Drivers of large radio-controlled cars and pilots of model helicopters run their models from 12 V class lithium packs. They want a steering actuator that takes the pack's voltage directly, pulls hard, and fits the mounts they already have. We want to sell them a standard-size digital position servo, complete with horn and leads, through model shops.

It lives in dust, vibration and knocks at −10 to 45 °C; no water rating is asked. Linkages jam, and leads get tugged. A jam must not destroy it. Owners should be able to open it for fresh grease.

We make about 3,000 a year. Works cost should stay under €60, and new tooling under €10,000 in all. We have general machine, sheet-metal, moulding and electronics assembly shops, and regular suppliers of castings, pressings, printed parts, gears, springs, heat treatment, coatings and catalogue components.

| Need | Target or limit |
|---|---|
| Stall torque at 14 V | 3.68 N m |
| Speed at 14 V, unloaded | 750°/s |
| Lasting pull at a 20 mm horn hole | 4.6 kg |
| Commanded travel | ±60° |
| Play at the output | at most 1° |
| Supply | 11.1 to 15 V |
| Mass with horn and plugs | at most 95 g |
| Mount opening | 40.5 × 20.5 mm |
| Mount holes | four, 4.5 mm, on 48.4 × 10 mm |
| Depth below mounting face | at most 30 mm |
| Height above it, with horn | at most 22 mm |
| Output | 25-tooth spline, 5.9 mm across, M3 thread |
| Leads | at least 240 mm, standing a 20 N tug |
| Plugs | two-pin battery, 2.5 mm pitch, rated 3 A; three-way receiver, 2.54 mm pitch |

## Design

**A ratio with almost no choice in it**

The mount opening allows a body of 40 × 20 mm, so the motor can be about 17 mm across. That leaves walls of 1.5 mm beside it. A brushless motor would fit, but it needs six power transistors and rotor sensing, and the €60 aim speaks against both. Between brushed types I take a coreless one: without an iron core it has no cogging to disturb small corrections. The 17 × 17 mm size gives 31 mN m at 6.1 A and runs at 26,000 rpm at 14 V.

750°/s is 125 rpm, so the ratio may not exceed 26,000/125 = 208. For torque, I let the board limit the current to 5.5 A, which is 28 mN m. Four greased meshes at 90% each pass on 66%, so 3.68 N m needs at least 3.68/(0.028 × 0.66) = 199. I settle on 9:47, 12:48, 11:34 and 10:32, which make 207.

Would three stages do? The output wheel can hardly exceed 16.5 mm in this body. At module 0.5 that means 32 teeth and 3.2:1. The other two stages would then need 8:1 each, and even a 9-tooth pinion of module 0.3 would want a wheel over 21 mm across. So there are four stages.

**Folding the train into 40 mm**

The output stands at x = 9.7 from the middle of the case. The next shaft is 10.5 mm away and the one after it 9 mm further, at x = −9.8. A third shaft in the same line would land in the end wall. I therefore fold the train back: gears 1 and 3 share the centre pin, and gear 2 runs on the outer pin.

That puts the motor's axis only 0.6 mm from the outer pin's. The pin cannot go down past the pinion, so a hood rises from the deck, covers the motor pinion and carries the pin in its top. Gear 2's wheel becomes a cup over the hood. Wheels that overlap pass 0.4 mm apart, and each shaft has 0.15 mm of end play.

**What stall does to the gears and shafts**

At the output wheel's 8 mm pitch radius, 3.68 N m is 460 N on a tooth. Over a 4.7 mm face at module 0.5 that is 196 MPa before any form factor, and I estimate about 700 MPa at the root. Brass and plastic are out. All gears are 16MnCr5, hobbed and case-hardened. Flank pressure I estimate at 2,300 MPa, against some 2,400 MPa that such a case bears statically. But low on the pinion, where one pair of teeth carries everything, it reaches about 2,700 MPa, so the face must grow to about 6 mm. That makes the case some 1.3 mm taller, which the height limit allows. Stall is therefore a peak load and not a duty. Sintered gears would need a press tool for each shape, which the tooling limit won't stand.

Each compound gear is a pinion whose tooth tips are turned down and pressed into its wheel. This lets both sets of teeth be hobbed freely, where a one-piece gear would leave the hob no room beside the wheel.

The centre pin takes the output tooth's 460 N and about 190 N from gear 3's wheel, nearly all in one direction. The pins are hardened, 2.01 mm across. I estimate 850 to 1,400 MPa of bending, depending on how firmly the bushes hold its ends, so this goes on the test list, after a fatigue sum. In aluminium the pin's foot would work loose, so it stands in a 6.5 mm steel bush, 3.2 times as wide as the pin. The upper ends of both pins sit in steel bushes in the top cover.

The output runs in two 6 × 10 × 2.5 mm ball bearings, 10 mm apart between centres. A 6 mm bore is the least that passes the 5.9 mm spline. The lower bearing sits inside the gear on a post of the deck, which saves height and lets the sensor's shaft come up through the post.

The horn pulls with 3.68/0.020 = 184 N, 6.65 mm above the upper bearing's middle, so that bearing gets 184 × 16.65/10 = 306 N from it. The output tooth adds 460 × 3.1/10 = 143 N when the horn points away from the pinion, which makes about 450 N; when it points the other way, the lower bearing gets nearly as much. The catalogue static rating is about 220 N. A 12 mm ring would have to pass the shoulders that stop the output, and would leave the stop lug only about half a millimetre of contact. So the overload at stall stays open. Both bearings must change before release, perhaps to bronze bushes of the same size, which would carry 450/(6 × 2.5) = 30 MPa. The lower one would have to sit tight on the aluminium post and turn in the steel gear, and their friction must be counted against the stall torque.

That lug is part of the output gear. It meets the top cover 95° each way, outside the ±60° of command and inside the sensor's 220° track. At stall it presses the aluminium with about 645 N on 1.56 × 2.5 mm, or 165 MPa.

**A case that carries heat and holds centres**

The winding makes 1.3² × 2.3 = 3.9 W at its lasting current. A plastic case would keep that in, and a steel one is nearly three times as heavy as aluminium. So the case is 6061-T6: a middle with ears and a deck, and two covers. Die casting three pieces would use up the tooling allowance, and the bearing and pin seats would still need machining. I mill them from bar in two set-ups each and anodise them. This asks for corner radii a cutter can make, and for every pocket to open up or down.

The motor sits in a close bore, and six shallow grooves round each end add some surface outside. Behind a groove the wall is down to 0.9 mm beside the motor.

The covers close on milled ledges, with their outer walls 0.1 mm apart, so the ledges set the gears' end play. The top cover's register has only 0.025 mm of play a side, because it places three shaft ends.

**Sensing, board and leads**

A magnetic encoder would not wear, but a 5 kΩ potentiometer is cheaper and stands directly under the output. Its tongue is 2 mm thick in a 1.95 mm slot, so it adds no play. An O-ring on a laser-cut plate holds it up, and a peg sets its zero.

The board, 14.6 × 17.6 mm, lies beside the motor's rear end. Its four bridge transistors pass their heat through a soft pad to the bottom cover. In a jam the winding takes 5.5² × 2.3 = 70 W. The controller must fall back to 1.3 A within 0.6 s; by then the 2 g rotor has warmed by some 55 K. The winding alone warms more, and its peak from a warm start has to be worked out.

Four leads, 265 mm long, leave through a rubber grommet trapped between case and bottom cover.

**Putting it together**

Bush and pins go into the deck first. The motor, with its pinion already bonded on, comes from below and is screwed from above, so it must be in before the gears. Sensor, O-ring and plate follow. Then come gear 1, gear 2, the output gear and gear 3. Gear 1 must be first, because the next two overlap its wheel, and gear 3 last, because its wheel lies over both of them. After greasing, the top cover goes on with six screws. Wires are soldered, board and grommet seated, and the bottom cover closed with four. For fresh grease the owner takes off the horn and the top cover only.

**Check against the brief**

- Stall torque: to be tested. It needs 64% gear efficiency, and the centre pin must stand the bending.
- Speed: probably not met. The motor's free speed gives 755°/s, a margin under 1%, which 0.2 mN m of drag at the motor uses up. The gears will likely take more, so a faster motor is needed, with a higher current limit, as it gives less torque per ampere.
- Lasting pull: to be tested. 4.6 kg is 0.90 N m, which at 1.3 A needs 66% while moving; when holding, friction helps.
- Travel: met, ±60° with stops at 95°.
- Play: to be tested. Backlash at the last mesh is 0.03/8, or 0.2°; I estimate 0.6° in all.
- Supply: to be tested on the board. Speed falls with voltage.
- Mass: to be weighed on the first unit. The servo is specified at 73 g, and the horn and its screw add 3 g. A rougher tally of the pieces with plugs reaches 83 g, and the leads add about 5 g.
- Mount: met, a 40 × 20 mm body and the given holes. The grommet's soft nose stands 5.3 mm out at one end and has to be eased through the opening first.
- Depth and height: met, 26.5 mm and 19.2 mm.
- Spline and thread: met, 25 teeth, 5.9 mm across, and M3.
- Leads: length met, 265 mm; the tug is to be tested.
- Plugs: both fit, but the battery plug's 3 A covers the lasting 1.3 A and not the 5.5 A peaks. Its maker must confirm those for 0.6 s, or the buyer allow a stronger plug.
- Jam: not met while stall overloads the output bearings twofold, and the last gear pair's flanks. With both changed, to be tested, with the controller's program.
- Dust, vibration and −10 to 45 °C: to be tested.
- Fresh grease: met, with the horn and top cover off.
- Cost and tooling: not costed; quotes must settle both. The brushed motor, the potentiometer, milling and hobbing serve them.

The weak spots still open are the bearings and the last gear pair's flanks at stall, pinion bores left as reamed before hardening, and covers without gaskets. The bores must be gauged after pressing and honed where tight, and the covers' outer gaps sealed against dust.

design.py (build123d, millimetres) builds the pieces and their assembly, and ends with product, the parts list, where each made piece names the folder of its shop programs. Its other words: bodies: what moves as one, the first standing still; joins: how the copies of a body hold; joints: a tree, each at 0 in the pose drawn; couples: gears, screws, belts and cables; cables: drawn only; order: each copy with the way it comes from, and how far; show: about six seconds of the product at work; stands: false if it is held, hung or bolted down; mounted: what a wall, door or bench holds; part_of: the larger machine; yearly: how many are made in a year; spec: the ratings, loads, sizes and flows of such a product; drives: what moves each axis; tools: tool points with their payload; tolerances: datums, sizes and fits that matter, by piece. Part 1 of 2:

FILE: design.py
"""Digital coreless steel-gear servo, 12 V, 37 kg cm, in a milled aluminium case."""

from math import acos, cos, dist, pi, radians, sin, sqrt, tan
from typing import NamedTuple

from build123d import *


# Levels are heights above the base with the spline up; x runs from the middle of the case toward the leads.

# ---- Case, outside
LENGTH, WIDTH, HEIGHT = 40, 20, 37
CORNER = 2.3
BASE_SEAM, TOP_SEAM, SEAM_GAP = 3, 30, 0.1
BASE_BEVEL, TOP_BEVEL = 0.4, 0.5
EAR_SPAN, EAR_WIDTH, EAR_THICK, EAR_LEVEL = 54.6, 18.4, 2.5, 26.5
EAR_CORNER, EAR_BLEND = 2.5, 5.5
MOUNT_PITCH, MOUNT_HOLE, MOUNT_SLOT = (48.4, 10), 4.5, 2.6  # standard-size servo mount
GROOVES, GROOVE_LEVEL, GROOVE_PITCH, GROOVE_WIDTH, GROOVE_DEPTH = 6, 7.2, 3.15, 1.6, 0.6
GROOVE_LONG, GROOVE_SHORT, GROOVE_RUNOUT = 15.2, 5.3, 6
GROOVE_RAMP = sqrt(GROOVE_RUNOUT**2 - (GROOVE_RUNOUT - GROOVE_DEPTH) ** 2)
GROOVE_LONG_X, GROOVE_SHORT_X = LENGTH / 2 - GROOVE_LONG + GROOVE_RAMP, LENGTH / 2 - GROOVE_SHORT + GROOVE_RAMP
RELIEF, RELIEF_DEPTH = 4.5, 1.8
SIDE_SCREW_X, SIDE_RELIEF = 3.2, 3.8
BOSS_D, BOSS_HEIGHT, BOSS_BEVEL = 13, 1, 0.6

# ---- Screws
M1_6, M2, M3 = 1.6, 2, 3
M1_6_CLEAR, M2_CLEAR, M3_CLEAR = 1.8, 2.2, 3.2
M2_PITCH, M2_CORE, M3_PITCH, M3_CORE = 0.4, 1.6, 0.5, 2.5
HEAD_D, HEAD_HEIGHT, HEAD_KEY, HEAD_EDGE = 3.4, 1.7, 1.5, 0.25  # small-head M2 cap screws
BASE_SCREW, TOP_SCREW, SIDE_SCREW, RETAINER_SCREW, MOTOR_SCREW, HORN_SCREW = 6, 10, 16, 5, 4, 6  # lengths
TAPPED, DRILLED = 4.6, 5.4  # depth of thread and of hole under the M2 screws
SCREW_X, SCREW_Y = LENGTH / 2 - CORNER, WIDTH / 2 - CORNER
CORNER_SCREWS = [(x, y) for x in (SCREW_X, -SCREW_X) for y in (SCREW_Y, -SCREW_Y)]
SIDE_SCREWS = [(SIDE_SCREW_X, SCREW_Y), (SIDE_SCREW_X, -SCREW_Y)]


# ---- Gear train, 207 : 1; the wheels give back the shift of their pinions, and short tips keep a land of 0.4 module
class Teeth(NamedTuple):
    module: float
    count: int
    shift: float
    addendum: float = 0.9
    pressure: float = 20

    @property
    def pitch(self):
        return self.module * self.count / 2

    @property
    def tip(self):
        return self.pitch + self.module * (self.addendum + self.shift)

    @property
    def root(self):
        return self.pitch - self.module * (1.25 - self.shift)


FINE_SHIFT, SHIFT = 0.5, 0.4
MOTOR_PINION, WHEEL_1 = Teeth(0.3, 9, FINE_SHIFT, 0.8), Teeth(0.3, 47, -FINE_SHIFT, 1)
PINION_1, WHEEL_2 = Teeth(0.3, 12, FINE_SHIFT), Teeth(0.3, 48, -FINE_SHIFT, 1)
PINION_2, WHEEL_3 = Teeth(0.4, 11, SHIFT), Teeth(0.4, 34, -SHIFT)
PINION_3, OUTPUT_WHEEL = Teeth(0.5, 10, SHIFT), Teeth(0.5, 32, -SHIFT)
BACKLASH = 0.015  # off the teeth of each gear

OUTPUT_X = 9.7
CENTRE_X = OUTPUT_X - OUTPUT_WHEEL.pitch - PINION_3.pitch
OUTER_X = CENTRE_X - WHEEL_3.pitch - PINION_2.pitch
MOTOR_X = CENTRE_X - WHEEL_1.pitch - MOTOR_PINION.pitch

# Face widths and levels of the gears, and their pressed seats
WHEEL_1_FACE, WHEEL_2_FACE, WHEEL_3_FACE, OUTPUT_FACE = 0.8, 1.4, 2.5, 4.7
GEAR_1_LEVEL, PINION_2_LEVEL, TRAIN_TOP = 23.4, 29, 34.2
GEAR_GAP, GEAR_CLEAR, END_PLAY = 0.4, 0.2, 0.15  # between wheels that overlap, round their tips, and along each shaft
WHEEL_2_LEVEL = GEAR_1_LEVEL + WHEEL_1_FACE + GEAR_GAP
PINION_3_LEVEL = WHEEL_2_LEVEL + WHEEL_2_FACE + GEAR_GAP
WHEEL_3_LEVEL = TRAIN_TOP - WHEEL_3_FACE
OUTPUT_WHEEL_LEVEL = WHEEL_3_LEVEL - GEAR_GAP - OUTPUT_FACE
PINION_1_LENGTH, PINION_2_LENGTH, PINION_3_LENGTH = PINION_3_LEVEL - GEAR_1_LEVEL, TRAIN_TOP - PINION_2_LEVEL, TRAIN_TOP - PINION_3_LEVEL
CUP_D, CUP_BORE, CUP_HEIGHT, CUP_TOP = 9, 7.2, WHEEL_3_LEVEL - GEAR_GAP - WHEEL_2_LEVEL, 2
SEAT_1, SEAT_2, SEAT_3, SEAT_2_LENGTH = 3.7, 4.5, 5.5, WHEEL_2_LEVEL + CUP_HEIGHT - PINION_2_LEVEL
MOTOR_PINION_LEVEL, MOTOR_PINION_LENGTH = 22.6, 2
THRUST_D, THRUST_LENGTH = 3, PINION_3_LEVEL - (OUTPUT_WHEEL_LEVEL - GEAR_GAP)  # the first pinion's teeth end short of the output wheel
PRESS_1, PRESS_2, PRESS_3 = 0.025, 0.03, 0.035  # between faces ground to h6 and H6, pressed dry
PRESS, BUSH_PRESS, SLIDE, RUNNING = 0.01, 0.02, 0.01, 0.03
LEAD_IN, SMALL_LEAD_IN, EDGE = 0.3, 0.15, 0.1

PIN_SEAT, CENTRE_PIN, OUTER_PIN, PIN_TOP = 2, 15.8, 9.8, 36.2
PIN_D, PIN_PLAY = PIN_SEAT + PRESS, 0.02  # the pins are bought oversize for their reamed seats
PIN_BORE = PIN_D + PIN_PLAY  # reamed, and in the gears not honed after hardening
BUSH_D, BUSH_LENGTH, BUSH_LEVEL, BUSH_LEAD, BUSH_TAPER = 4, 2, TRAIN_TOP + END_PLAY, 0.6, 0.3
BUSH_NOSE = 3.5, 0.3  # across and long: what stands out of the cover clears the third wheel's tips
DECK_BUSH_D, DECK_BUSH_LEVEL = 6.5, PIN_TOP - CENTRE_PIN
REAMER_LEAD, REAM_STOCK = 0.5, 0.1  # the last of each seat stays as drilled, and the bushes taper there
DECK_BUSH_LENGTH = GEAR_1_LEVEL - DECK_BUSH_LEVEL

# Output shaft
BEARING_BORE, BEARING_D, BEARING_WIDTH, BEARING_RING, BEARING_RELIEF = 6, 10, 2.5, 6.9, 8.8  # MR106
LOWER_BEARING_LEVEL, UPPER_BEARING_LEVEL = WHEEL_2_LEVEL, 34.6
JOURNAL_D, POST_TOP = BEARING_BORE - SLIDE, LOWER_BEARING_LEVEL + BEARING_WIDTH - EDGE
SKIRT_D, COLLAR_D = 11.8, 6.6
SPLINE_TEETH, SPLINE_D, SPLINE_ROOT, SPLINE_LAND = 25, 5.9, 5.3, 0.08  # 25T servo spline, rolled vee teeth
SPLINE_LENGTH, SPLINE_TOP, SPLINE_BEVEL, SPLINE_RELIEF = 3.9, 42, 0.4, 0.5
SHAFT_TAPPED, SHAFT_DRILLED = 6, 7.5
TONGUE, TONGUE_NIP = 2, 0.05  # the slot nips the sensor's plastic tongue, so that it turns without play
SLOT_LENGTH, SLOT_WIDTH, SLOT_DEPTH, RELIEF_STEP = 5, TONGUE - TONGUE_NIP, 2, 0.2
STOP_RADIUS, STOP_WIDTH, STOP_EDGE = 6.9, 3, 0.3
TRAVEL, STOP_ANGLE = 60, 95
SHAFT_HOLE = 6.2

# ---- Case, inside
RIM, REGISTER, TOP_PLAY, BASE_PLAY = 0.8, 1, 0.025, 0.08
BASE_LEDGE, TOP_LEDGE = BASE_SEAM + REGISTER, TOP_SEAM - REGISTER
DECK, GEAR_ROOM_HALF, GEAR_ROOM_END, SCREW_NICHE = 23.1, 8.5, OUTPUT_WHEEL.tip + GEAR_CLEAR, 4.2
HOOD_D, HOOD_BORE, HOOD_ROOF, HOOD_EDGE = 6.4, 4, 25, 0.5
SHOULDER_D, SENSOR_HOLE = 6.8, 3.7
DECK_SEATS = [(CENTRE_X, DECK_BUSH_D, DECK, DECK_BUSH_LEVEL), (OUTER_X, PIN_SEAT, PINION_2_LEVEL, PIN_TOP - OUTER_PIN - REAMER_LEAD)]
BAY_HALF, BAY_SIDE_END, BAY_NOSE_HALF, BAY_END, BAY_CORNER, BAY_ROOF = 8.1, 16.8, 7.2, 18.2, 4.5, 14.1
CEILING, HIGH_CEILING, BUSH_BOSS_D, POCKET_CORNER = 34.6, 35.8, 5.8, 1.7
HIGH_POCKET, HIGH_POCKET_CORNER = (11.6, 15), 4
TRAY_FLOOR, CAP_ROOM_D = 0.8, 16.6

# ---- Motor, size 1717
MOTOR_D, MOTOR_LENGTH, MOTOR_FACE, MOTOR_PLAY = 17, 17, 19.9, 0.05
MOTOR_SHAFT, MOTOR_FLAT, MOTOR_PILOT, MOTOR_PILOT_HEIGHT = 1.5, 0.6, 6, 1  # the flat lies so far from the axis
MOTOR_SCREW_PITCH, MOTOR_SCREW_SEAT, MOTOR_COUNTERBORE = 10, 22.1, 3.4
MOTOR_LUG_X, MOTOR_LUG_Y, MOTOR_LUG = 3, 4, 1.2
MOTOR_CAN, MOTOR_FRONT, MOTOR_CAP_D, MOTOR_CAP, MOTOR_BACK, MOTOR_TUBE = 0.7, 2.4, 16, 1.5, 1.2, 4
MAGNET_D, MAGNET_LENGTH, MAGNET_END, WINDING = 12.8, 9.5, 12.5, (13.3, 15.1)
ROTOR_GAP, ROTOR_HUB, COMMUTATOR_D, BRUSH, TERMINAL = 0.4, 0.9, 3, (6, 0.6, 1.4), (1.2, 0.4)
MOTOR_SCREW_HEAD = 3, 1.6, 1.5  # ISO 4762: across, high, key
MOTOR_SCREWS = [(MOTOR_X, MOTOR_SCREW_PITCH / 2), (MOTOR_X, -MOTOR_SCREW_PITCH / 2)]

# ---- Potentiometer and its retainer
POT_D, POT_HEIGHT, POT_PLAY, POT_SHAFT = 13, 6, 0.05, 3.5
POT_PEG_X, POT_PEG_D, POT_PEG_HEIGHT, PEG_HOLE = 5, 2, 1.5, 2.02  # the peg sets the track's middle to the case
POT_WALL, POT_WIPER, POT_PIN_X, POT_PIN_PITCH, POT_PIN_LENGTH = 1, 2, 2.5, 2.5, 4
POT_RING_BORE, POT_RING_CORD, POT_RING_SQUEEZE = 10, 1.5, 0.3  # an O-ring is the spring between retainer and potentiometer
POT_LEVEL = BAY_ROOF + POT_RING_CORD - POT_RING_SQUEEZE
RETAINER_THICK, RETAINER_START, RETAINER_WIDTH, RETAINER_WINDOW, RETAINER_CORNER = 1.9, -0.2, 13.8, 9.4, 1.2
RETAINER_SCREWS = [(2.3, 4.2), (2.3, -4.2)]

# ---- Board and pad
BOARD_START, BOARD_END, BOARD_WIDTH, BOARD_THICK = -0.3, 14.3, 17.6, 1
BOARD_CORNER, BOARD_KEY, BOARD_PLAY = 1.2, 3, 0.1  # one larger corner lets it into its pocket one way only
BOARD_SEAT = BASE_LEDGE + BOARD_THICK + BOARD_PLAY  # the bottom cover's spigot closes over its edges
BRIDGE_X, PAD, PAD_THICK = 4.3, (4, 15), 3  # the four transistors squeeze the pad, which passes their heat to the cover
LEAD_PADS = {colour: (12.9, 2.2 * (k - 1.5)) for k, colour in enumerate(("brown", "orange", "black", "red"))}
MOTOR_PADS = [(1, y) for y in (-MOTOR_LUG_Y, MOTOR_LUG_Y)]
POT_PADS = [(0.9, y) for y in (-1.6, 0, 1.6)]
LEAD_HOLE, MOTOR_WIRE_HOLE, POT_WIRE_HOLE = 1, 0.8, 0.6
MOTOR_WIRE_D, POT_WIRE_D = 1, 0.6

# ---- Grommet and leads
LEAD_LEVEL, LEAD_D, LEAD_LENGTH = 4.8, 1.4, 265
NOSE_END, NOSE, NOSE_CORNER, GROMMET_EDGE = 25.3, (5.5, 4.4), 1.5, 0.4
FLANGE_START, FLANGE_THICK, FLANGE, FLANGE_CORNER = 20.2, 1.4, (7.4, 5.8), 1.4
INNER_FLANGE_THICK, INNER_FLANGE, NECK_CORNER, LEAD_WAY = 1, (6.8, 5.6), 0.5, (3.7, 2.65)  # the way is tight on the leads
NECK_SQUEEZE = 0.25
NOTCH = (NOSE[0] - NECK_SQUEEZE, NOSE[1] - NECK_SQUEEZE)
LEAD_BUNDLE = {"brown": (-1.22, 0), "orange": (0, -0.7), "black": (0, 0.7), "red": (1.22, 0)}  # y and z in the grommet
COIL_X, COIL_TURNS, LEAD_TAIL, LEAD_TWIST = 60, 2.75, 18, 20
POWER_PLUG, POWER_PITCH, SIGNAL_PLUG, SIGNAL_PITCH, PLUG_SPACING = (15, 6, 3.8), 2.5, (14, 7.9, 2.7), 2.54, 9
PLUG_KEY, PLUG_CAVITY, PLUG_MOUTH = 0.5, 1.6, 1

# ---- Horn
HORN_HUB, HORN_TIP, HORN_HOLES, HORN_ARM, HORN_HEIGHT, HORN_SOCKET = 11, 6.5, (20, 24), 3, 5.5, 3.5
HORN_LEVEL = SPLINE_TOP - HORN_SOCKET
HORN_PILOT, HORN_NIP = 5.5, 0.01  # the socket is tight on the flanks; the screw draws it on
HORN_SCREW_HEAD = 5.7, 1.65, 2, 1.4  # ISO 7380: across, high, key, crown

BOTTOM, TOP = (Align.CENTER, Align.CENTER, Align.MIN), (Align.CENTER, Align.CENTER, Align.MAX)


# ---------------------------------------------------------------- outlines

def level(z):
    return Plane.XY.offset(z)


def polar(radius, angle):
    return radius * cos(angle), radius * sin(angle)


def rim_edges(part, z, x, y, diameter):
    """The circular edge of that diameter round (x, y) at level z."""
    return [e for e in part.edges().filter_by(GeomType.CIRCLE) if abs(e.radius - diameter / 2) < 1e-4 and dist(tuple(e.arc_center), (x, y, z)) < 1e-4]


def case_outline(inset=0):
    with BuildSketch() as outline:
        RectangleRounded(LENGTH - 2 * inset, WIDTH - 2 * inset, CORNER - inset)
    return outline.sketch


def ear_outline():
    """The case's outline with both ears, each blended into the corners."""
    centre_y = EAR_WIDTH / 2 + EAR_BLEND
    centre_x = SCREW_X + sqrt((CORNER + EAR_BLEND) ** 2 - (centre_y - SCREW_Y) ** 2)
    share = CORNER / (CORNER + EAR_BLEND)
    with BuildSketch() as outline:
        Rectangle(2 * centre_x, 2 * (SCREW_Y + share * (centre_y - SCREW_Y)))
        with GridLocations(2 * centre_x, 2 * centre_y, 2, 2):
            Circle(EAR_BLEND, mode=Mode.SUBTRACT)
        RectangleRounded(EAR_SPAN, EAR_WIDTH, EAR_CORNER)
        RectangleRounded(LENGTH, WIDTH, CORNER)
    return outline.sketch


def groove_outline():
    """What one groove takes from the wall: across an end, far along one side and a short way along the other."""
    away = WIDTH / 2 - GROOVE_DEPTH + GROOVE_RUNOUT
    with BuildSketch() as outline:
        Polygon((GROOVE_LONG_X, -away), (LENGTH, -away), (LENGTH, away), (GROOVE_SHORT_X, away), (GROOVE_SHORT_X, 0), (GROOVE_LONG_X, 0), align=None)
        with Locations((GROOVE_LONG_X, -away), (GROOVE_SHORT_X, away)):
            Circle(GROOVE_RUNOUT)
        add(case_outline(GROOVE_DEPTH), mode=Mode.SUBTRACT)
    return outline.sketch


def cover_face(side_screws):
    """The outer face of a cover, inside its screw reliefs."""
    with BuildSketch() as outline:
        Rectangle(LENGTH, WIDTH)
        with GridLocations(LENGTH, WIDTH, 2, 2):
            RectangleRounded(2 * RELIEF, 2 * RELIEF, RELIEF - CORNER, mode=Mode.SUBTRACT)
        if side_screws:
            with Locations((SIDE_SCREW_X, WIDTH / 2), (SIDE_SCREW_X, -WIDTH / 2)):
                SlotCenterToCenter(2 * CORNER, SIDE_RELIEF, rotation=90, mode=Mode.SUBTRACT)
    return outline.sketch


def gear_room():
    """Room for the wheels, with a niche for each side screw."""
    with BuildSketch() as outline:
        RectangleRounded(2 * (OUTPUT_X + GEAR_ROOM_END), 2 * GEAR_ROOM_HALF, GEAR_ROOM_END)
        with Locations((SIDE_SCREW_X, 0)):
            SlotOverall(2 * SCREW_Y + M2_CLEAR, SCREW_NICHE, rotation=90)
    return outline.sketch


def shoulder_outline():
    """The shoulder under the lower bearing, cut back for the first wheel."""
    with BuildSketch() as outline:
        with Locations((OUTPUT_X, 0)):
            Circle(SHOULDER_D / 2)
        with Locations((CENTRE_X, 0)):
            Circle(WHEEL_1.tip + GEAR_CLEAR, mode=Mode.SUBTRACT)
        fillet([v for v in outline.vertices() if abs(v.Y) > EDGE], POCKET_CORNER)
    return outline.sketch


def hood_outline():
    """The hood over the motor pinion, cut back so that the first wheel drops past it."""
    with BuildSketch() as outline:
        with Locations((OUTER_X, 0)):
            Circle(HOOD_D / 2)
        with Locations((CENTRE_X, 0)):
            Circle(WHEEL_1.tip + GEAR_CLEAR, mode=Mode.SUBTRACT)
        fillet([v for v in outline.vertices() if abs(v.Y) > 1], HOOD_EDGE)
    return outline.sketch


def bay_outline():
    """Room for the sensor and the wires, open to the motor's bore; its end is narrower, between the screws."""
    start = MOTOR_X - BAY_CORNER / 2
    with BuildSketch() as outline:
        for end, half in ((BAY_SIDE_END, BAY_HALF), (BAY_END, BAY_NOSE_HALF)):
            with Locations(((start + end) / 2, 0)):
                RectangleRounded(end - start, 2 * half, BAY_CORNER)
    return outline.sketch


def board_outline(play=0):
    """The board, or with play its pocket."""
    with BuildSketch() as outline:
        with Locations(((BOARD_START + BOARD_END) / 2, 0)):
            Rectangle(BOARD_END - BOARD_START + 2 * play, BOARD_WIDTH + 2 * play)
        key = outline.vertices().group_by(Axis.X)[0].sort_by(Axis.Y)[-1]
        fillet(outline.vertices() - [key], BOARD_CORNER + play)
        fillet(outline.vertices().sort_by_distance(key)[0], BOARD_KEY + play)
    return outline.sketch


def tray_outline():
    """Room for the motor's cap, the board's parts and the grommet, one wall clear of the screw reliefs."""
    end = LENGTH / 2 - RELIEF - RIM
    with BuildSketch() as outline:
        with Locations((MOTOR_X, 0)):
            Circle(CAP_ROOM_D / 2)
        with Locations(((MOTOR_X - POCKET_CORNER + end) / 2, 0)):
            RectangleRounded(end - MOTOR_X + POCKET_CORNER, 2 * BAY_HALF, POCKET_CORNER)
        with Locations((BAY_END / 2, 0)):
            RectangleRounded(BAY_END, WIDTH - 2 * (RELIEF + RIM), POCKET_CORNER)
    return outline.sketch


def outer_pocket():
    """The top cover's pocket over the second gear."""
    start, end = -OUTPUT_X - GEAR_ROOM_END, SIDE_SCREW_X - SIDE_RELIEF / 2 - RIM
    with BuildSketch() as outline:
        with Locations(((start + end) / 2, 0)):
            Rectangle(end - start, 2 * GEAR_ROOM_END)
        fillet(outline.vertices().group_by(Axis.X)[-1], POCKET_CORNER)
        fillet(outline.vertices().group_by(Axis.X)[0], GEAR_ROOM_END - RIM)
    return outline.sketch


def cover_pocket(stops):
    """The top cover's pocket; above the output wheel it leaves two shoulders, which the stop lug meets face to face."""
    with BuildSketch() as outline:
        with Locations((OUTPUT_X, 0)):
            Circle(GEAR_ROOM_END)
        if stops:
            angle = radians(STOP_ANGLE)
            apex = OUTPUT_X - STOP_WIDTH / 2 / sin(angle)
            x, y = polar(WIDTH, angle)
            Polygon((apex, 0), (apex + x, y), (-WIDTH, y), (-WIDTH, -y), (apex + x, -y), align=None, mode=Mode.SUBTRACT)
            fillet([v for v in outline.vertices() if abs(v.Y) > 1], POCKET_CORNER)
            with Locations((OUTPUT_X, 0)):
                Circle(BEARING_D / 2 + SMALL_LEAD_IN)
        with Locations((CENTRE_X, 0)):
            Circle(WHEEL_3.tip + GEAR_CLEAR)
        add(outer_pocket())
    return outline.sketch


def stop_outline():
    """The output gear's collar with the stop lug on +x."""
    with BuildSketch() as outline:
        Rectangle(2 * STOP_RADIUS, STOP_WIDTH, align=(Align.MIN, Align.CENTER))
        Circle(STOP_RADIUS, mode=Mode.INTERSECT)
        fillet([v for v in outline.vertices() if v.X > COLLAR_D / 2 and abs(v.Y) > EDGE], STOP_EDGE)
        Circle(COLLAR_D / 2)
        fillet([v for v in outline.vertices() if 0 < v.X < COLLAR_D / 2 and abs(v.Y) > EDGE], POCKET_CORNER)
    return outline.sketch


def high_pocket():
    """The lightened part of the top cover's ceiling, round the boss of the outer bush."""
    with BuildSketch() as outline:
        with Locations((OUTER_X, 0)):
            RectangleRounded(*HIGH_POCKET, HIGH_POCKET_CORNER)
            Circle(BUSH_BOSS_D / 2, mode=Mode.SUBTRACT)
    return outline.sketch


def flank_angle(teeth, radius, thinner):
    """Half the angle that an involute tooth takes up at that radius."""
    pressure = radians(teeth.pressure)
    roll = acos(min(1, teeth.pitch * cos(pressure) / radius))
    thickness = teeth.module * (pi / 2 + 2 * teeth.shift * tan(pressure)) - thinner
    return thickness / (2 * teeth.pitch) + tan(pressure) - pressure - tan(roll) + roll


def gear_outline(teeth):
    """Involute teeth, the first of them on +x."""
    foot = max(teeth.root, teeth.pitch * cos(radians(teeth.pressure)))
    radii, step = (foot, (foot + teeth.tip) / 2, teeth.tip), 2 * pi / teeth.count
    with BuildSketch() as outline:
        with BuildLine():
            for middle in (step * k for k in range(teeth.count)):
                rising, falling = ([polar(r, middle + side * flank_angle(teeth, r, BACKLASH)) for r in radii] for side in (-1, 1))
                half = flank_angle(teeth, foot, BACKLASH)
                ThreePointArc(*rising)
                ThreePointArc(rising[-1], polar(teeth.tip, middle), falling[-1])
                ThreePointArc(*falling)
                ThreePointArc(*(polar(teeth.root, middle + a) for a in (half, step / 2, step - half)))
                if foot > teeth.root:
                    Line(polar(teeth.root, middle - half), rising[0])
                    Line(falling[0], polar(teeth.root, middle + half))
        make_face()
    return outline.sketch


def spline_corners(nip=0):
    """The 25T spline with a gap on +x; with nip, the socket, whose gaps are so much narrower than the teeth."""
    root, tip, step = SPLINE_ROOT / 2, SPLINE_D / 2, 2 * pi / SPLINE_TEETH
    gap, land = (SPLINE_LAND + nip) / 2 / root, (SPLINE_LAND - nip) / 2 / tip
    tooth = (root, gap), (tip, step / 2 - land), (tip, step / 2 + land), (root, step - gap)
    return [polar(radius, step * k + angle) for k in range(SPLINE_TEETH) for radius, angle in tooth]


def spline_outline(nip=0):
    with BuildSketch() as outline:
        Polygon(*spline_corners(nip), align=None)
    return outline.sketch


def motor_pinion_bore():
    """The section of the motor's shaft, its flat toward +x, with room for the retaining compound."""
    with BuildSketch() as outline:
        Circle((MOTOR_SHAFT + RUNNING) / 2)
        with Locations((MOTOR_FLAT + RUNNING / 2, 0)):
            Rectangle(MOTOR_SHAFT, MOTOR_SHAFT, align=(Align.MIN, Align.CENTER), mode=Mode.SUBTRACT)
    return outline.sketch


def turned(profile):
    """A half section, as (radius, z) points, to revolve about z."""
    with BuildSketch(Plane.XZ) as section:
        Polygon(*profile, align=None)
    return section.sketch


def tapped_hole(thread, core, tapped, drilled):
    """A blind tapped hole going down from z = 0, ending in the drill's point."""
    with BuildPart() as hole:
        point = drilled + core / 2 / tan(radians(70))
        revolve(turned([(0, 0), (thread / 2, 0), (thread / 2, -tapped), (core / 2, -tapped), (core / 2, -drilled), (0, -point)]), Axis.Z)
    return hole.part


# ---------------------------------------------------------------- case

def make_middle_case():
    case_hole = tapped_hole(M2, M2_CORE, TAPPED, DRILLED)
    with BuildPart() as case:
        # Body and ears
        extrude(level(BASE_SEAM + SEAM_GAP) * case_outline(), TOP_SEAM - BASE_SEAM - 2 * SEAM_GAP)
        extrude(level(EAR_LEVEL) * ear_outline(), EAR_THICK)
        with BuildSketch(level(EAR_LEVEL)):
            with GridLocations(*MOUNT_PITCH, 2, 2):
                Circle(MOUNT_HOLE / 2)
            with GridLocations(EAR_SPAN, MOUNT_PITCH[1], 2, 2):
                Rectangle(EAR_SPAN - MOUNT_PITCH[0], MOUNT_SLOT)
        extrude(amount=EAR_THICK, mode=Mode.SUBTRACT)

        groove = groove_outline()
        with BuildSketch(*[level(GROOVE_LEVEL + k * GROOVE_PITCH) for k in range(GROOVES)]):
            add(groove)
            add(groove, rotation=180)
        extrude(amount=GROOVE_WIDTH, dir=(0, 0, 1), mode=Mode.SUBTRACT)

        # Registers of the two covers
        extrude(level(TOP_LEDGE) * case_outline(RIM), REGISTER, mode=Mode.SUBTRACT)
        extrude(level(BASE_SEAM) * case_outline(RIM), REGISTER, mode=Mode.SUBTRACT)

        # Gear deck with the hood and the lower bearing's post
        extrude(level(DECK) * gear_room(), TOP_SEAM - DECK, dir=(0, 0, 1), mode=Mode.SUBTRACT)
        extrude(level(DECK) * hood_outline(), PINION_2_LEVEL - DECK, dir=(0, 0, 1))
        extrude(level(DECK) * shoulder_outline(), LOWER_BEARING_LEVEL - DECK, dir=(0, 0, 1))
        with Locations((OUTPUT_X, 0, DECK)):
            Cylinder(JOURNAL_D / 2, POST_TOP - DECK, align=BOTTOM)
        chamfer(rim_edges(case, POST_TOP, OUTPUT_X, 0, JOURNAL_D), LEAD_IN)

        # From below: the board's pocket, bay, motor seat, sensor seat with the hole for its peg, and the grommet's notch
        extrude(level(BASE_LEDGE) * board_outline(BOARD_PLAY), BOARD_SEAT - BASE_LEDGE, dir=(0, 0, 1), mode=Mode.SUBTRACT)
        extrude(level(BASE_SEAM) * bay_outline(), BAY_ROOF - BASE_SEAM, mode=Mode.SUBTRACT)
        with Locations((MOTOR_X, 0, 0)):
            Cylinder((MOTOR_D + MOTOR_PLAY) / 2, MOTOR_FACE, align=BOTTOM, mode=Mode.SUBTRACT)
            Cylinder(MOTOR_PILOT / 2, MOTOR_FACE + MOTOR_PILOT_HEIGHT + RELIEF_STEP, align=BOTTOM, mode=Mode.SUBTRACT)
            Cylinder(HOOD_BORE / 2, HOOD_ROOF, align=BOTTOM, mode=Mode.SUBTRACT)
        with Locations((OUTPUT_X, 0, 0)):
            Cylinder((POT_D + POT_PLAY) / 2, POT_LEVEL + POT_HEIGHT, align=BOTTOM, mode=Mode.SUBTRACT)
            Cylinder(SENSOR_HOLE / 2, TOP_SEAM, align=BOTTOM, mode=Mode.SUBTRACT)
        with Locations((OUTPUT_X + POT_PEG_X, 0, DECK)):
            Hole(PEG_HOLE / 2, DECK - POT_LEVEL)
        with Locations((LENGTH / 2, 0, 0)):
            Box(2 * CORNER, NOTCH[0], LEAD_LEVEL + NOTCH[1] / 2, align=BOTTOM, mode=Mode.SUBTRACT)

        # Seats of the deck bush and the outer pin, holes of the motor screws, tapped holes
        for x, seat, mouth, floor in DECK_SEATS:
            with Locations((x, 0, mouth)):
                CounterBoreHole((seat - REAM_STOCK) / 2, seat / 2, mouth - floor - REAMER_LEAD, mouth - floor)
            chamfer(rim_edges(case, mouth, x, 0, seat), EDGE)
        with Locations(*[(x, y, DECK) for x, y in MOTOR_SCREWS]):
            CounterBoreHole(M1_6_CLEAR / 2, MOTOR_COUNTERBORE / 2, DECK - MOTOR_SCREW_SEAT, DECK - MOTOR_FACE)
        with Locations(*[(x, y, TOP_LEDGE) for x, y in CORNER_SCREWS], *[(x, y, DECK) for x, y in SIDE_SCREWS]):
            add(case_hole, mode=Mode.SUBTRACT)
        with Locations(*[Location((x, y, z), (180, 0, 0)) for screws, z in ((CORNER_SCREWS, BASE_LEDGE), (RETAINER_SCREWS, BAY_ROOF)) for x, y in screws]):
            add(case_hole, mode=Mode.SUBTRACT)
    return case.part


def make_top_cover():
    with BuildPart() as cover:
        # Bevelled crown inside the six screw reliefs, walls, spigot and output boss
        extrude(level(HEIGHT - RELIEF_DEPTH) * cover_face(side_screws=True), RELIEF_DEPTH)
        chamfer(cover.edges().group_by(Axis.Z)[-1], TOP_BEVEL)
        extrude(level(TOP_SEAM) * case_outline(), HEIGHT - RELIEF_DEPTH - TOP_SEAM)
        extrude(level(TOP_LEDGE) * case_outline(RIM + TOP_PLAY), REGISTER)
        chamfer(cover.edges().group_by(Axis.Z)[0], SMALL_LEAD_IN)
        with Locations((OUTPUT_X, 0, HEIGHT)):
            Cylinder(BOSS_D / 2, BOSS_HEIGHT, align=BOTTOM)
        chamfer(cover.edges().group_by(Axis.Z)[-1], BOSS_BEVEL)

        # Gear pocket in three steps
        for outline, roof in ((cover_pocket(stops=False), WHEEL_3_LEVEL), (cover_pocket(stops=True), CEILING), (high_pocket(), HIGH_CEILING)):
            extrude(level(TOP_LEDGE) * outline, roof - TOP_LEDGE, dir=(0, 0, 1), mode=Mode.SUBTRACT)

        # Bearing seat with a wider mouth to start the bearing, bush seats and screw holes
        seat = UPPER_BEARING_LEVEL + BEARING_WIDTH
        with Locations((OUTPUT_X, 0, 0)):
            Cylinder((BEARING_D - PRESS) / 2, seat, align=BOTTOM, mode=Mode.SUBTRACT)
            Cylinder(BEARING_RELIEF / 2, seat + RELIEF_STEP, align=BOTTOM, mode=Mode.SUBTRACT)
            Cylinder((BEARING_D + EDGE) / 2, CEILING + LEAD_IN, align=BOTTOM, mode=Mode.SUBTRACT)
            Hole(SHAFT_HOLE / 2, SPLINE_TOP)
        with Locations((CENTRE_X, 0, BUSH_LEVEL), (OUTER_X, 0, BUSH_LEVEL)):
            Cylinder(BUSH_D / 2, BUSH_LENGTH - REAMER_LEAD, align=BOTTOM, mode=Mode.SUBTRACT)
            Cylinder((BUSH_D - REAM_STOCK) / 2, BUSH_LENGTH, align=BOTTOM, mode=Mode.SUBTRACT)
        chamfer([e for x in (CENTRE_X, OUTER_X) for e in rim_edges(cover, CEILING, x, 0, BUSH_D)], EDGE)
        with Locations(*CORNER_SCREWS, *SIDE_SCREWS):
            Cylinder(M2_CLEAR / 2, HEIGHT, align=BOTTOM, mode=Mode.SUBTRACT)
    return cover.part


def make_bottom_cover():
    with BuildPart() as cover:
        # Bevelled base inside the four screw reliefs, wall and spigot
        extrude(cover_face(side_screws=False), RELIEF_DEPTH)
        chamfer(cover.edges().group_by(Axis.Z)[0], BASE_BEVEL)
        extrude(level(RELIEF_DEPTH) * case_outline(), BASE_SEAM - RELIEF_DEPTH)
        extrude(level(BASE_SEAM) * case_outline(RIM + BASE_PLAY), REGISTER)
        chamfer(cover.edges().group_by(Axis.Z)[-1], SMALL_LEAD_IN)

        # Tray, the grommet's notch and screw holes
        extrude(level(TRAY_FLOOR) * tray_outline(), BASE_LEDGE, dir=(0, 0, 1), mode=Mode.SUBTRACT)
        with Locations((LENGTH / 2, 0, LEAD_LEVEL - NOTCH[1] / 2)):
            Box(2 * CORNER, *NOTCH, align=BOTTOM, mode=Mode.SUBTRACT)
        with Locations(*CORNER_SCREWS):
            Cylinder(M2_CLEAR / 2, BASE_LEDGE, align=BOTTOM, mode=Mode.SUBTRACT)
    return cover.part


# ---------------------------------------------------------------- gears

def pinion(teeth, length, seat, seat_length, collar=0):
    """A pinion that runs on its pin. From z = 0 its tooth tips are turned down, to be pressed into the wheel up to the step."""
    land = seat / 2
    with BuildPart() as gear:
        extrude(gear_outline(teeth), length - collar)
        if collar:
            Cylinder(THRUST_D / 2, length, align=BOTTOM)
        revolve(turned([(land - SMALL_LEAD_IN, 0), (teeth.tip + 1, 0), (teeth.tip + 1, seat_length), (land, seat_length), (land, SMALL_LEAD_IN)]), Axis.Z, mode=Mode.SUBTRACT)
        Hole(PIN_BORE / 2, length)
        chamfer(rim_edges(gear, 0, 0, 0, PIN_BORE), EDGE)
    return gear.part


def wheel(teeth, face, seat):
    with BuildPart() as gear:
        extrude(gear_outline(teeth), face)
        Hole(seat / 2, face)
        chamfer(rim_edges(gear, 0, 0, 0, seat), EDGE)
    return gear.part


def make_motor_pinion():
    """It slides onto the flatted shaft as far as the flat's end and is bonded there, so that nothing presses on the rotor."""
    with BuildPart() as gear:
        extrude(gear_outline(MOTOR_PINION), MOTOR_PINION_LENGTH)
        extrude(motor_pinion_bore(), MOTOR_PINION_LENGTH, dir=(0, 0, 1), mode=Mode.SUBTRACT)
    return gear.part


def make_first_pinion():
    return pinion(PINION_1, PINION_1_LENGTH, SEAT_1 + PRESS_1, WHEEL_1_FACE, THRUST_LENGTH)


def make_first_wheel():
    return wheel(WHEEL_1, WHEEL_1_FACE, SEAT_1)


def make_second_pinion():
    return pinion(PINION_2, PINION_2_LENGTH, SEAT_2 + PRESS_2, SEAT_2_LENGTH)


def make_second_wheel():
    """A cup that sits over the hood, with its teeth on the brim."""
    with BuildPart() as gear:
        extrude(gear_outline(WHEEL_2), WHEEL_2_FACE)
        Cylinder(CUP_D / 2, CUP_HEIGHT, align=BOTTOM)
        chamfer(gear.edges().group_by(Axis.Z)[-1], LEAD_IN)
        Cylinder(CUP_BORE / 2, CUP_HEIGHT - CUP_TOP, align=BOTTOM, mode=Mode.SUBTRACT)
        Hole(SEAT_2 / 2, CUP_HEIGHT)
        chamfer(rim_edges(gear, CUP_HEIGHT, 0, 0, SEAT_2), EDGE)
    return gear.part


def make_third_pinion():
    return pinion(PINION_3, PINION_3_LENGTH, SEAT_3 + PRESS_3, WHEEL_3_FACE)


def make_third_wheel():
    return wheel(WHEEL_3, WHEEL_3_FACE, SEAT_3)


# Levels along the output gear, from the mouth of its skirt
GEAR_FOOT = OUTPUT_WHEEL_LEVEL - LOWER_BEARING_LEVEL
GEAR_TOP = GEAR_FOOT + OUTPUT_FACE
COLLAR_TOP = UPPER_BEARING_LEVEL - END_PLAY - LOWER_BEARING_LEVEL
SHAFT_END = SPLINE_TOP - LOWER_BEARING_LEVEL
SPLINE_FOOT = SHAFT_END - SPLINE_LENGTH
JOURNAL_TOP = SPLINE_FOOT - SPLINE_RELIEF
STOP_TOP = TRAIN_TOP - LOWER_BEARING_LEVEL
SLOT_MOUTH = BEARING_WIDTH + RELIEF_STEP


def make_output_gear():
    centre_hole = tapped_hole(M3, M3_CORE, SHAFT_TAPPED, SHAFT_DRILLED)
    with BuildPart() as gear:
        # Spline with its lead-in
        extrude(level(SPLINE_FOOT) * spline_outline(), SPLINE_LENGTH, dir=(0, 0, 1))
        edge = SPLINE_D / 2 - SPLINE_BEVEL
        revolve(turned([(edge, SHAFT_END), (edge + 1, SHAFT_END - 1), (edge + 1, SHAFT_END)]), Axis.Z, mode=Mode.SUBTRACT)

        # Skirt, wheel, stop lug, collar, journal and the relief that the spline runs out into
        Cylinder(SKIRT_D / 2, GEAR_FOOT, align=BOTTOM)
        extrude(level(GEAR_FOOT) * gear_outline(OUTPUT_WHEEL), OUTPUT_FACE)
        extrude(level(GEAR_TOP) * stop_outline(), STOP_TOP - GEAR_TOP, dir=(0, 0, 1))
        Cylinder(COLLAR_D / 2, COLLAR_TOP, align=BOTTOM)
        Cylinder(JOURNAL_D / 2, JOURNAL_TOP, align=BOTTOM)
        chamfer(rim_edges(gear, JOURNAL_TOP, 0, 0, JOURNAL_D), SMALL_LEAD_IN)
        Cylinder(SPLINE_ROOT / 2 - EDGE / 2, SPLINE_FOOT, align=BOTTOM)

        # Seat of the lower bearing and the slot that turns the sensor
        Cylinder((BEARING_D - PRESS) / 2, BEARING_WIDTH, align=BOTTOM, mode=Mode.SUBTRACT)
        Cylinder(BEARING_RELIEF / 2, SLOT_MOUTH, align=BOTTOM, mode=Mode.SUBTRACT)
        chamfer(rim_edges(gear, 0, 0, 0, BEARING_D - PRESS), LEAD_IN)
        with BuildSketch(level(SLOT_MOUTH)):
            SlotOverall(SLOT_LENGTH, SLOT_WIDTH, rotation=90)
        extrude(amount=SLOT_DEPTH, mode=Mode.SUBTRACT)

        # Thread of the horn screw
        with Locations((0, 0, SHAFT_END)):
            add(centre_hole, mode=Mode.SUBTRACT)
    return gear.part


def pin_bush(seat, length, bore, nose=None):
    """From its thrust face at z = 0, where the pin enters, to the end that is pressed in first."""
    with BuildPart() as bush:
        outside = (seat + BUSH_PRESS) / 2
        face = [(nose[0] / 2, 0), (nose[0] / 2, nose[1]), (outside, nose[1])] if nose else [(outside, 0)]
        revolve(turned([(0, 0), *face, (outside, length - BUSH_LEAD), (outside - BUSH_TAPER, length), (0, length)]), Axis.Z)
        Hole(bore / 2, length)
        chamfer(rim_edges(bush, 0, 0, 0, bore), EDGE)
    return bush.part


def make_cover_bush():
    return pin_bush(BUSH_D, BUSH_LENGTH, PIN_BORE, BUSH_NOSE)


def make_deck_bush():
    return pin_bush(DECK_BUSH_D, DECK_BUSH_LENGTH, PIN_SEAT)


# ---------------------------------------------------------------- small made pieces

def make_sensor_retainer():
    """A ring that presses the potentiometer into its seat through the O-ring, and leaves its terminals free."""
    with BuildPart() as plate:
        with BuildSketch() as outline:
            with Locations((OUTPUT_X, 0)):
                Rectangle(OUTPUT_X - RETAINER_START, RETAINER_WIDTH, align=(Align.MAX, Align.CENTER))
                fillet(outline.vertices().group_by(Axis.X)[0], RETAINER_CORNER)
                Circle(RETAINER_WIDTH / 2)
                Circle(RETAINER_WINDOW / 2, mode=Mode.SUBTRACT)
            with Locations(*RETAINER_SCREWS):
                Circle(M2_CLEAR / 2, mode=Mode.SUBTRACT)
        extrude(amount=RETAINER_THICK)
    return plate.part


def make_control_board():
    """The bare board. Its top faces the bottom cover, so its y runs against that of the case."""
    with BuildPart() as board:
        with BuildSketch():
            add(mirror(board_outline(), Plane.XZ, mode=Mode.PRIVATE))
            for pads, hole in ((LEAD_PADS.values(), LEAD_HOLE), (MOTOR_PADS, MOTOR_WIRE_HOLE), (POT_PADS, POT_WIRE_HOLE)):
                with Locations(*[(x, -y) for x, y in pads]):
                    Circle(hole / 2, mode=Mode.SUBTRACT)
        extrude(amount=BOARD_THICK, dir=(0, 0, 1))
    return board.part


def make_insulating_pad():
    with BuildPart() as pad:
        with BuildSketch():
            RectangleRounded(*PAD, BOARD_CORNER)
        extrude(amount=PAD_THICK)
    return pad.part


def make_grommet():
    """Along z from its inner face: inner flange, neck, outer flange and nose."""
    inner = BAY_END - INNER_FLANGE_THICK
    with BuildPart() as grommet:
        for start, end, size, corner in ((inner, BAY_END, INNER_FLANGE, FLANGE_CORNER), (BAY_END, FLANGE_START, NOSE, NECK_CORNER),
                                         (FLANGE_START, FLANGE_START + FLANGE_THICK, FLANGE, FLANGE_CORNER), (FLANGE_START + FLANGE_THICK, NOSE_END, NOSE, NOSE_CORNER)):
            with BuildSketch(level(start - inner)):
                RectangleRounded(*size, corner)
            extrude(amount=end - start)
        flange_face = grommet.faces().filter_by(Plane.XY).sort_by(Axis.Z)[-2]
        fillet(flange_face.outer_wire().edges() + grommet.edges().group_by(Axis.Z)[-1], GROMMET_EDGE)
        with BuildSketch():
            SlotOverall(*LEAD_WAY)
        extrude(amount=NOSE_END - inner, mode=Mode.SUBTRACT)
    return grommet.part


def horn_outline():
    with BuildSketch() as outline:
        lean = acos((HORN_HUB - HORN_TIP) / 2 / HORN_HOLES[-1])
        (hub_x, hub_y), (tip_x, tip_y) = polar(HORN_HUB / 2, lean), polar(HORN_TIP / 2, lean)
        with BuildLine():
            hub = ThreePointArc((hub_x, hub_y), (-HORN_HUB / 2, 0), (hub_x, -hub_y))
            tip = ThreePointArc((HORN_HOLES[-1] + tip_x, tip_y), (HORN_HOLES[-1] + HORN_TIP / 2, 0), (HORN_HOLES[-1] + tip_x, -tip_y))
            Line(hub @ 0, tip @ 0)
            Line(hub @ 1, tip @ 1)
        make_face()
    return outline.sketch


def make_horn():
    """A 25T arm with two M3 holes for a ball link."""
    with BuildPart() as horn:
        extrude(level(HORN_HEIGHT - HORN_ARM) * horn_outline(), HORN_ARM, dir=(0, 0, 1))
        chamfer(horn.edges().group_by(Axis.Z)[-1], LEAD_IN)
        Cylinder(HORN_HUB / 2, HORN_HEIGHT - HORN_ARM, align=BOTTOM)
        with BuildSketch():
            add(spline_outline(HORN_NIP), rotation=180)
        extrude(amount=HORN_SOCKET - LEAD_IN, mode=Mode.SUBTRACT)
        Cylinder(HORN_PILOT / 2, HORN_SOCKET, align=BOTTOM, mode=Mode.SUBTRACT)
        Cone(SPLINE_D / 2 + SMALL_LEAD_IN, SPLINE_D / 2 + SMALL_LEAD_IN - 1, 1, align=BOTTOM, mode=Mode.SUBTRACT)
        Hole(M3_CLEAR / 2, HORN_HEIGHT)
        with Locations(*[(x, 0) for x in HORN_HOLES]):
            Hole(M3 / 2, HORN_HEIGHT)
    return horn.part


# ---------------------------------------------------------------- bought pieces

def make_motor():
    """The fixed part, from the front face at z = 0: can, bearing tube with two sleeves, central magnet, brush cap and lugs."""
    outside, sleeve, cap = MOTOR_D / 2, (MOTOR_SHAFT + RUNNING) / 2, MOTOR_BACK - MOTOR_LENGTH
    with BuildPart() as motor:
        Cylinder(outside, MOTOR_LENGTH - MOTOR_CAP, align=TOP)
        chamfer(motor.edges().filter_by(GeomType.CIRCLE), LEAD_IN)
        Cylinder(MOTOR_CAP_D / 2, MOTOR_LENGTH, align=TOP)
        Cylinder(MOTOR_PILOT / 2 - PRESS, MOTOR_PILOT_HEIGHT, align=BOTTOM)
        with Locations((0, 0, -MOTOR_FRONT)):
            Cylinder(outside - MOTOR_CAN, MOTOR_LENGTH - MOTOR_CAP - MOTOR_CAN - MOTOR_FRONT, align=TOP, mode=Mode.SUBTRACT)
            Cylinder(MOTOR_CAP_D / 2 - MOTOR_CAN, -cap - MOTOR_FRONT, align=TOP, mode=Mode.SUBTRACT)
            Cylinder(MOTOR_TUBE / 2, MAGNET_END - MOTOR_FRONT, align=TOP)
            Cylinder(MOTOR_TUBE / 2 - MOTOR_CAN, MAGNET_END - 2 * MOTOR_FRONT, align=TOP, mode=Mode.SUBTRACT)
        with BuildSketch(level(-MAGNET_END)):
            Circle(MAGNET_D / 2)
            Circle(MOTOR_TUBE / 2, mode=Mode.SUBTRACT)
        extrude(amount=MAGNET_LENGTH)
        with Locations((0, 0, -MAGNET_END)):
            Cylinder(sleeve, MAGNET_END + MOTOR_PILOT_HEIGHT, align=BOTTOM, mode=Mode.SUBTRACT)
        with Locations((0, 0, cap)):
            with GridLocations(0, COMMUTATOR_D + BRUSH[1] + RUNNING, 1, 2):
                Box(*BRUSH, align=BOTTOM)
        with Locations((MOTOR_LUG_X, 0, -MOTOR_LENGTH)):
            with GridLocations(0, 2 * MOTOR_LUG_Y, 1, 2):
                Box(TERMINAL[1], TERMINAL[0], MOTOR_LUG, align=TOP)
        with GridLocations(0, MOTOR_SCREW_PITCH, 1, 2):
            Cylinder(M1_6 / 2, MOTOR_FRONT, align=TOP, mode=Mode.SUBTRACT)
    return motor.part


def make_motor_rotor():
    """The turning part: flatted shaft, commutator, hub and the self-supporting cup winding."""
    hub, rear, flat = -MAGNET_END - ROTOR_GAP, MOTOR_BACK - MOTOR_LENGTH + END_PLAY, MOTOR_PINION_LEVEL - MOTOR_FACE
    with BuildPart() as rotor:
        with Locations((0, 0, rear)):
            Cylinder(MOTOR_SHAFT / 2, flat + MOTOR_PINION_LENGTH - rear, align=BOTTOM)
            chamfer(rotor.edges().group_by(Axis.Z)[-1], EDGE)
            Cylinder(COMMUTATOR_D / 2, hub - rear, align=BOTTOM)
        with Locations((MOTOR_FLAT, 0, flat)):
            Box(MOTOR_SHAFT, MOTOR_SHAFT, MOTOR_PINION_LENGTH, align=(Align.MIN, Align.CENTER, Align.MIN), mode=Mode.SUBTRACT)
        with Locations((0, 0, hub - ROTOR_HUB)):
            Cylinder(WINDING[1] / 2, ROTOR_HUB, align=BOTTOM)
        with BuildSketch(level(hub)):
            Circle(WINDING[1] / 2)
            Circle(WINDING[0] / 2, mode=Mode.SUBTRACT)
        extrude(amount=MAGNET_END - MOTOR_FRONT)
    return rotor.part

def make_potentiometer():
    """From its back at z = 0: the housing round the track, its locating peg and three terminals."""
    with BuildPart() as pot:
        Cylinder(POT_D / 2, POT_HEIGHT, align=BOTTOM)
        chamfer(pot.edges().group_by(Axis.Z)[-1], LEAD_IN)
        with Locations((POT_PEG_X, 0, POT_HEIGHT)):
            Cylinder(POT_PEG_D / 2, POT_PEG_HEIGHT, align=BOTTOM)
        chamfer(pot.edges().group_by(Axis.Z)[-1], LEAD_IN)
        with Locations((0, 0, POT_WALL)):
            Cylinder(POT_D / 2 - POT_WALL, POT_WIPER + 2 * END_PLAY, align=BOTTOM, mode=Mode.SUBTRACT)
            Cylinder((POT_SHAFT + RUNNING) / 2, POT_HEIGHT, align=BOTTOM, mode=Mode.SUBTRACT)
        with Locations((POT_PIN_X, 0, 0)):
            with GridLocations(0, POT_PIN_PITCH, 1, 3):
                Box(TERMINAL[1], TERMINAL[0], POT_PIN_LENGTH, align=TOP)
    return pot.part


def make_potentiometer_shaft():
    """Wiper carrier and shaft, with the tongue that the output gear turns."""
    foot, tongue = POT_WALL + END_PLAY, LOWER_BEARING_LEVEL + SLOT_MOUTH - RELIEF_STEP - POT_LEVEL
    with BuildPart() as shaft:
        with BuildSketch(level(tongue)):
            Circle(POT_SHAFT / 2)
            Rectangle(TONGUE, POT_SHAFT, mode=Mode.INTERSECT)
        extrude(amount=SLOT_DEPTH)
        chamfer(shaft.edges().group_by(Axis.Z)[-1], LEAD_IN)
        with Locations((0, 0, foot)):
            Cylinder(POT_D / 2 - POT_WALL - ROTOR_GAP, POT_WIPER, align=BOTTOM)
            Cylinder(POT_SHAFT / 2, tongue - foot, align=BOTTOM)
    return shaft.part


def make_sensor_ring():
    with BuildPart() as ring:
        Torus((POT_RING_BORE + POT_RING_CORD) / 2, POT_RING_CORD / 2)
    return ring.part


def bearing_ring(bore, outside):
    with BuildPart() as ring:
        Cylinder(outside / 2, BEARING_WIDTH, align=BOTTOM)
        Hole(bore / 2, BEARING_WIDTH)
        chamfer([e for e in ring.edges().filter_by(GeomType.CIRCLE) if min(abs(2 * e.radius - d) for d in (BEARING_BORE, BEARING_D)) < 1e-4], EDGE)
    return ring.part


def make_bearing_inner_ring():
    return bearing_ring(BEARING_BORE, BEARING_RING)


def make_bearing_outer_ring():
    return bearing_ring(BEARING_RING + 2 * RUNNING, BEARING_D)


def gear_pin(length):
    with BuildPart() as pin:
        Cylinder(PIN_D / 2, length, align=BOTTOM)
        chamfer(pin.edges().filter_by(GeomType.CIRCLE), SMALL_LEAD_IN)
    return pin.part


def cap_screw(length, thread=M2, head=HEAD_D, high=HEAD_HEIGHT, key=HEAD_KEY, edge=HEAD_EDGE):
    with BuildPart() as screw:
        Cylinder(head / 2, high, align=BOTTOM)
        fillet(screw.edges().group_by(Axis.Z)[-1], edge)
        Cylinder(thread / 2, length, align=TOP)
        chamfer(screw.edges().group_by(Axis.Z)[0], thread / 8)
        with BuildSketch(level(high)):
            RegularPolygon(key / 2, 6, major_radius=False)
        extrude(amount=-0.6 * high, mode=Mode.SUBTRACT)
    return screw.part


def plug(size, pitch, ways):
    length, width, height = size
    with BuildPart() as housing:
        Box(length, width, height, align=(Align.MIN, Align.CENTER, Align.MIN))
        chamfer(housing.edges().filter_by(Axis.X).group_by(Axis.Z)[-1], PLUG_KEY)
        for x, opening, depth in ((0, PLUG_CAVITY, length / 4), (length, PLUG_MOUTH, -length / 2)):
            with BuildSketch(Plane.YZ.offset(x)):
                with Locations((0, height / 2)):
                    with GridLocations(pitch, 0, ways, 1):
                        Rectangle(opening, opening)
            extrude(amount=depth, mode=Mode.SUBTRACT)
    return housing.part


# ---------------------------------------------------------------- placing and wiring

OVERALL = HORN_LEVEL + HORN_HEIGHT + HORN_SCREW_HEAD[1]
FLIP = Location((0, 0, OVERALL), (180, 0, 0))
SPLINE_SIDE, BASE_SIDE, LEAD_SIDE = [0, 0, -1], [0, 0, 1], [1, 0, 0]


def at(x, y, z):
    """A point of the case, in the product's frame."""
    return [x, -y, OVERALL - z]


def place(x, y, z, turn=0, over=False):
    return FLIP * Location((x, y, z), (0, 0, turn)) * Rotation(180 if over else 0, 0, 0)


def gap_first(teeth):
    """The turn of half a pitch that brings a gap where a tooth was."""
    return 180 / teeth.count


LEAD_HEIGHT = OVERALL - LEAD_LEVEL
STRAIGHT = COIL_X - NOSE_END
COILED = LEAD_LENGTH - STRAIGHT - LEAD_TAIL
COIL_RADIUS = sqrt(COILED**2 - LEAD_HEIGHT**2) / (2 * pi * COIL_TURNS)
PLUG_X, PLUG_Y = COIL_X - COIL_RADIUS, COIL_RADIUS - LEAD_TAIL


def eased(share):
    share = min(max(share, 0), 1)
    return share * share * (3 - 2 * share)


def lead_point(colour, run):
    """A point of one lead, so far from the grommet: straight out, down the coil, and along the floor to its plug."""
    signal, side = colour in ("brown", "orange"), 1 if colour in ("brown", "black") else -1
    share = min(max((run - STRAIGHT) / COILED, 0), 1)
    angle, beyond = 2 * pi * COIL_TURNS * share, min(run - STRAIGHT, 0) + max(run - STRAIGHT - COILED, 0)
    ahead, inward = Vector(cos(angle), sin(angle)), Vector(-sin(angle), cos(angle))
    plug_height = (SIGNAL_PLUG if signal else POWER_PLUG)[2] / 2
    middle = Vector(COIL_X, COIL_RADIUS, LEAD_HEIGHT + (plug_height - LEAD_HEIGHT) * eased(share)) - inward * COIL_RADIUS + ahead * beyond

    # The signal pair is twisted and lies inside the power pair
    twists = round(COILED / LEAD_TWIST)
    twist = 2 * pi * twists * share * signal
    parting = eased((run - STRAIGHT - COILED) / LEAD_TAIL)
    half = (1 - parting) * (LEAD_D + EDGE) / 2 + parting * (SIGNAL_PITCH if signal else POWER_PITCH / 2)
    pair = (LEAD_D + RIM / 2) * (1 if signal else -1) * (1 - parting) + parting * PLUG_SPACING * signal
    y, z = LEAD_BUNDLE[colour]
    bundled = 1 - eased(run / STRAIGHT * 2)
    across, up = -y * bundled + (pair + side * half * cos(twist)) * (1 - bundled), -z * bundled + side * half * sin(twist) * (1 - bundled)
    return middle + inward * across + Vector(0, 0, up)


def lead(colour):
    """One lead from its hole in the board, through the grommet, to its plug."""
    y, z = LEAD_BUNDLE[colour]
    way = [["case", at(*LEAD_PADS[colour], BOARD_SEAT + LEAD_D / 2), LEAD_SIDE], ["case", at(BAY_END - INNER_FLANGE_THICK, y, LEAD_LEVEL + z), LEAD_SIDE]]
    for run in range(0, LEAD_LENGTH + 1, 5):
        heading = (lead_point(colour, run + 0.1) - lead_point(colour, run - 0.1)).normalized()
        way.append(["case", list(lead_point(colour, run)), list(heading)])
    return {"d": LEAD_D, "finish": WIRE_FINISH[colour], "through": way}


def motor_wire(pad, colour):
    lug = at(MOTOR_X + MOTOR_LUG_X + TERMINAL[1] / 2, pad[1], MOTOR_FACE - MOTOR_LENGTH - MOTOR_LUG + MOTOR_WIRE_D / 2)
    return {"d": MOTOR_WIRE_D, "finish": WIRE_FINISH[colour], "through": [["case", lug, LEAD_SIDE], ["case", at(*pad, BOARD_SEAT - BOARD_THICK - MOTOR_WIRE_D / 2), LEAD_SIDE]]}


def sensor_wire(pad, y, colour):
    terminal = at(OUTPUT_X + POT_PIN_X, y, POT_LEVEL - POT_PIN_LENGTH)
    return {"d": POT_WIRE_D, "finish": WIRE_FINISH[colour], "through": [["case", terminal, BASE_SIDE], ["case", at(*pad, BOARD_SEAT), BASE_SIDE]]}


if __name__ == "__main__":
    inner_ring, outer_ring, cover_bush = make_bearing_inner_ring(), make_bearing_outer_ring(), make_cover_bush()
    base_screw, top_screw, side_screw, retainer_screw = (cap_screw(n) for n in (BASE_SCREW, TOP_SCREW, SIDE_SCREW, RETAINER_SCREW))
    motor_screw = cap_screw(MOTOR_SCREW, M1_6, *MOTOR_SCREW_HEAD)
    horn_screw = cap_screw(HORN_SCREW, M3, *HORN_SCREW_HEAD)
    assembly = Compound(children=[
        FLIP * make_middle_case(),  # Middle case-1
        FLIP * make_top_cover(),  # Top cover-1
        FLIP * make_bottom_cover(),  # Bottom cover-1
        place(MOTOR_X, 0, MOTOR_FACE) * make_motor(),  # Motor-1
        place(MOTOR_X, 0, MOTOR_FACE) * make_motor_rotor(),  # Motor rotor-1
        place(MOTOR_X, 0, MOTOR_PINION_LEVEL) * make_motor_pinion(),  # Motor pinion-1
        place(CENTRE_X, 0, GEAR_1_LEVEL) * make_first_wheel(),  # First wheel-1
        place(CENTRE_X, 0, GEAR_1_LEVEL, gap_first(PINION_1)) * make_first_pinion(),  # First pinion-1
        place(OUTER_X, 0, WHEEL_2_LEVEL) * make_second_wheel(),  # Second wheel-1
        place(OUTER_X, 0, PINION_2_LEVEL) * make_second_pinion(),  # Second pinion-1
        place(CENTRE_X, 0, WHEEL_3_LEVEL, gap_first(WHEEL_3)) * make_third_wheel(),  # Third wheel-1
        place(CENTRE_X, 0, TRAIN_TOP, gap_first(PINION_3), over=True) * make_third_pinion(),  # Third pinion-1
        place(OUTPUT_X, 0, LOWER_BEARING_LEVEL) * make_output_gear(),  # Output gear-1
        place(CENTRE_X, 0, PIN_TOP - CENTRE_PIN) * gear_pin(CENTRE_PIN),  # Centre pin-1
        place(OUTER_X, 0, PIN_TOP - OUTER_PIN) * gear_pin(OUTER_PIN),  # Outer pin-1
        place(CENTRE_X, 0, GEAR_1_LEVEL, over=True) * make_deck_bush(),  # Deck bush-1
        *[place(x, 0, BUSH_LEVEL) * cover_bush for x in (CENTRE_X, OUTER_X)],  # Cover bush
        *[place(OUTPUT_X, 0, z) * inner_ring for z in (LOWER_BEARING_LEVEL, UPPER_BEARING_LEVEL)],  # Bearing inner ring
        *[place(OUTPUT_X, 0, z) * outer_ring for z in (LOWER_BEARING_LEVEL, UPPER_BEARING_LEVEL)],  # Bearing outer ring
        place(OUTPUT_X, 0, POT_LEVEL) * make_potentiometer(),  # Potentiometer-1
        place(OUTPUT_X, 0, POT_LEVEL) * make_potentiometer_shaft(),  # Potentiometer shaft-1
        place(OUTPUT_X, 0, (BAY_ROOF + POT_LEVEL) / 2) * make_sensor_ring(),  # Sensor ring-1
        place(0, 0, BAY_ROOF - RETAINER_THICK) * make_sensor_retainer(),  # Sensor retainer-1
        place(0, 0, BOARD_SEAT, over=True) * make_control_board(),  # Control board-1
        place(BRIDGE_X, 0, TRAY_FLOOR) * make_insulating_pad(),  # Insulating pad-1
        Location(Plane(at(BAY_END - INNER_FLANGE_THICK, 0, LEAD_LEVEL), (0, 1, 0), LEAD_SIDE)) * make_grommet(),  # Grommet-1
        place(OUTPUT_X, 0, HORN_LEVEL, 180) * make_horn(),  # Horn-1
        place(OUTPUT_X, 0, HORN_LEVEL + HORN_HEIGHT) * horn_screw,  # Horn screw-1
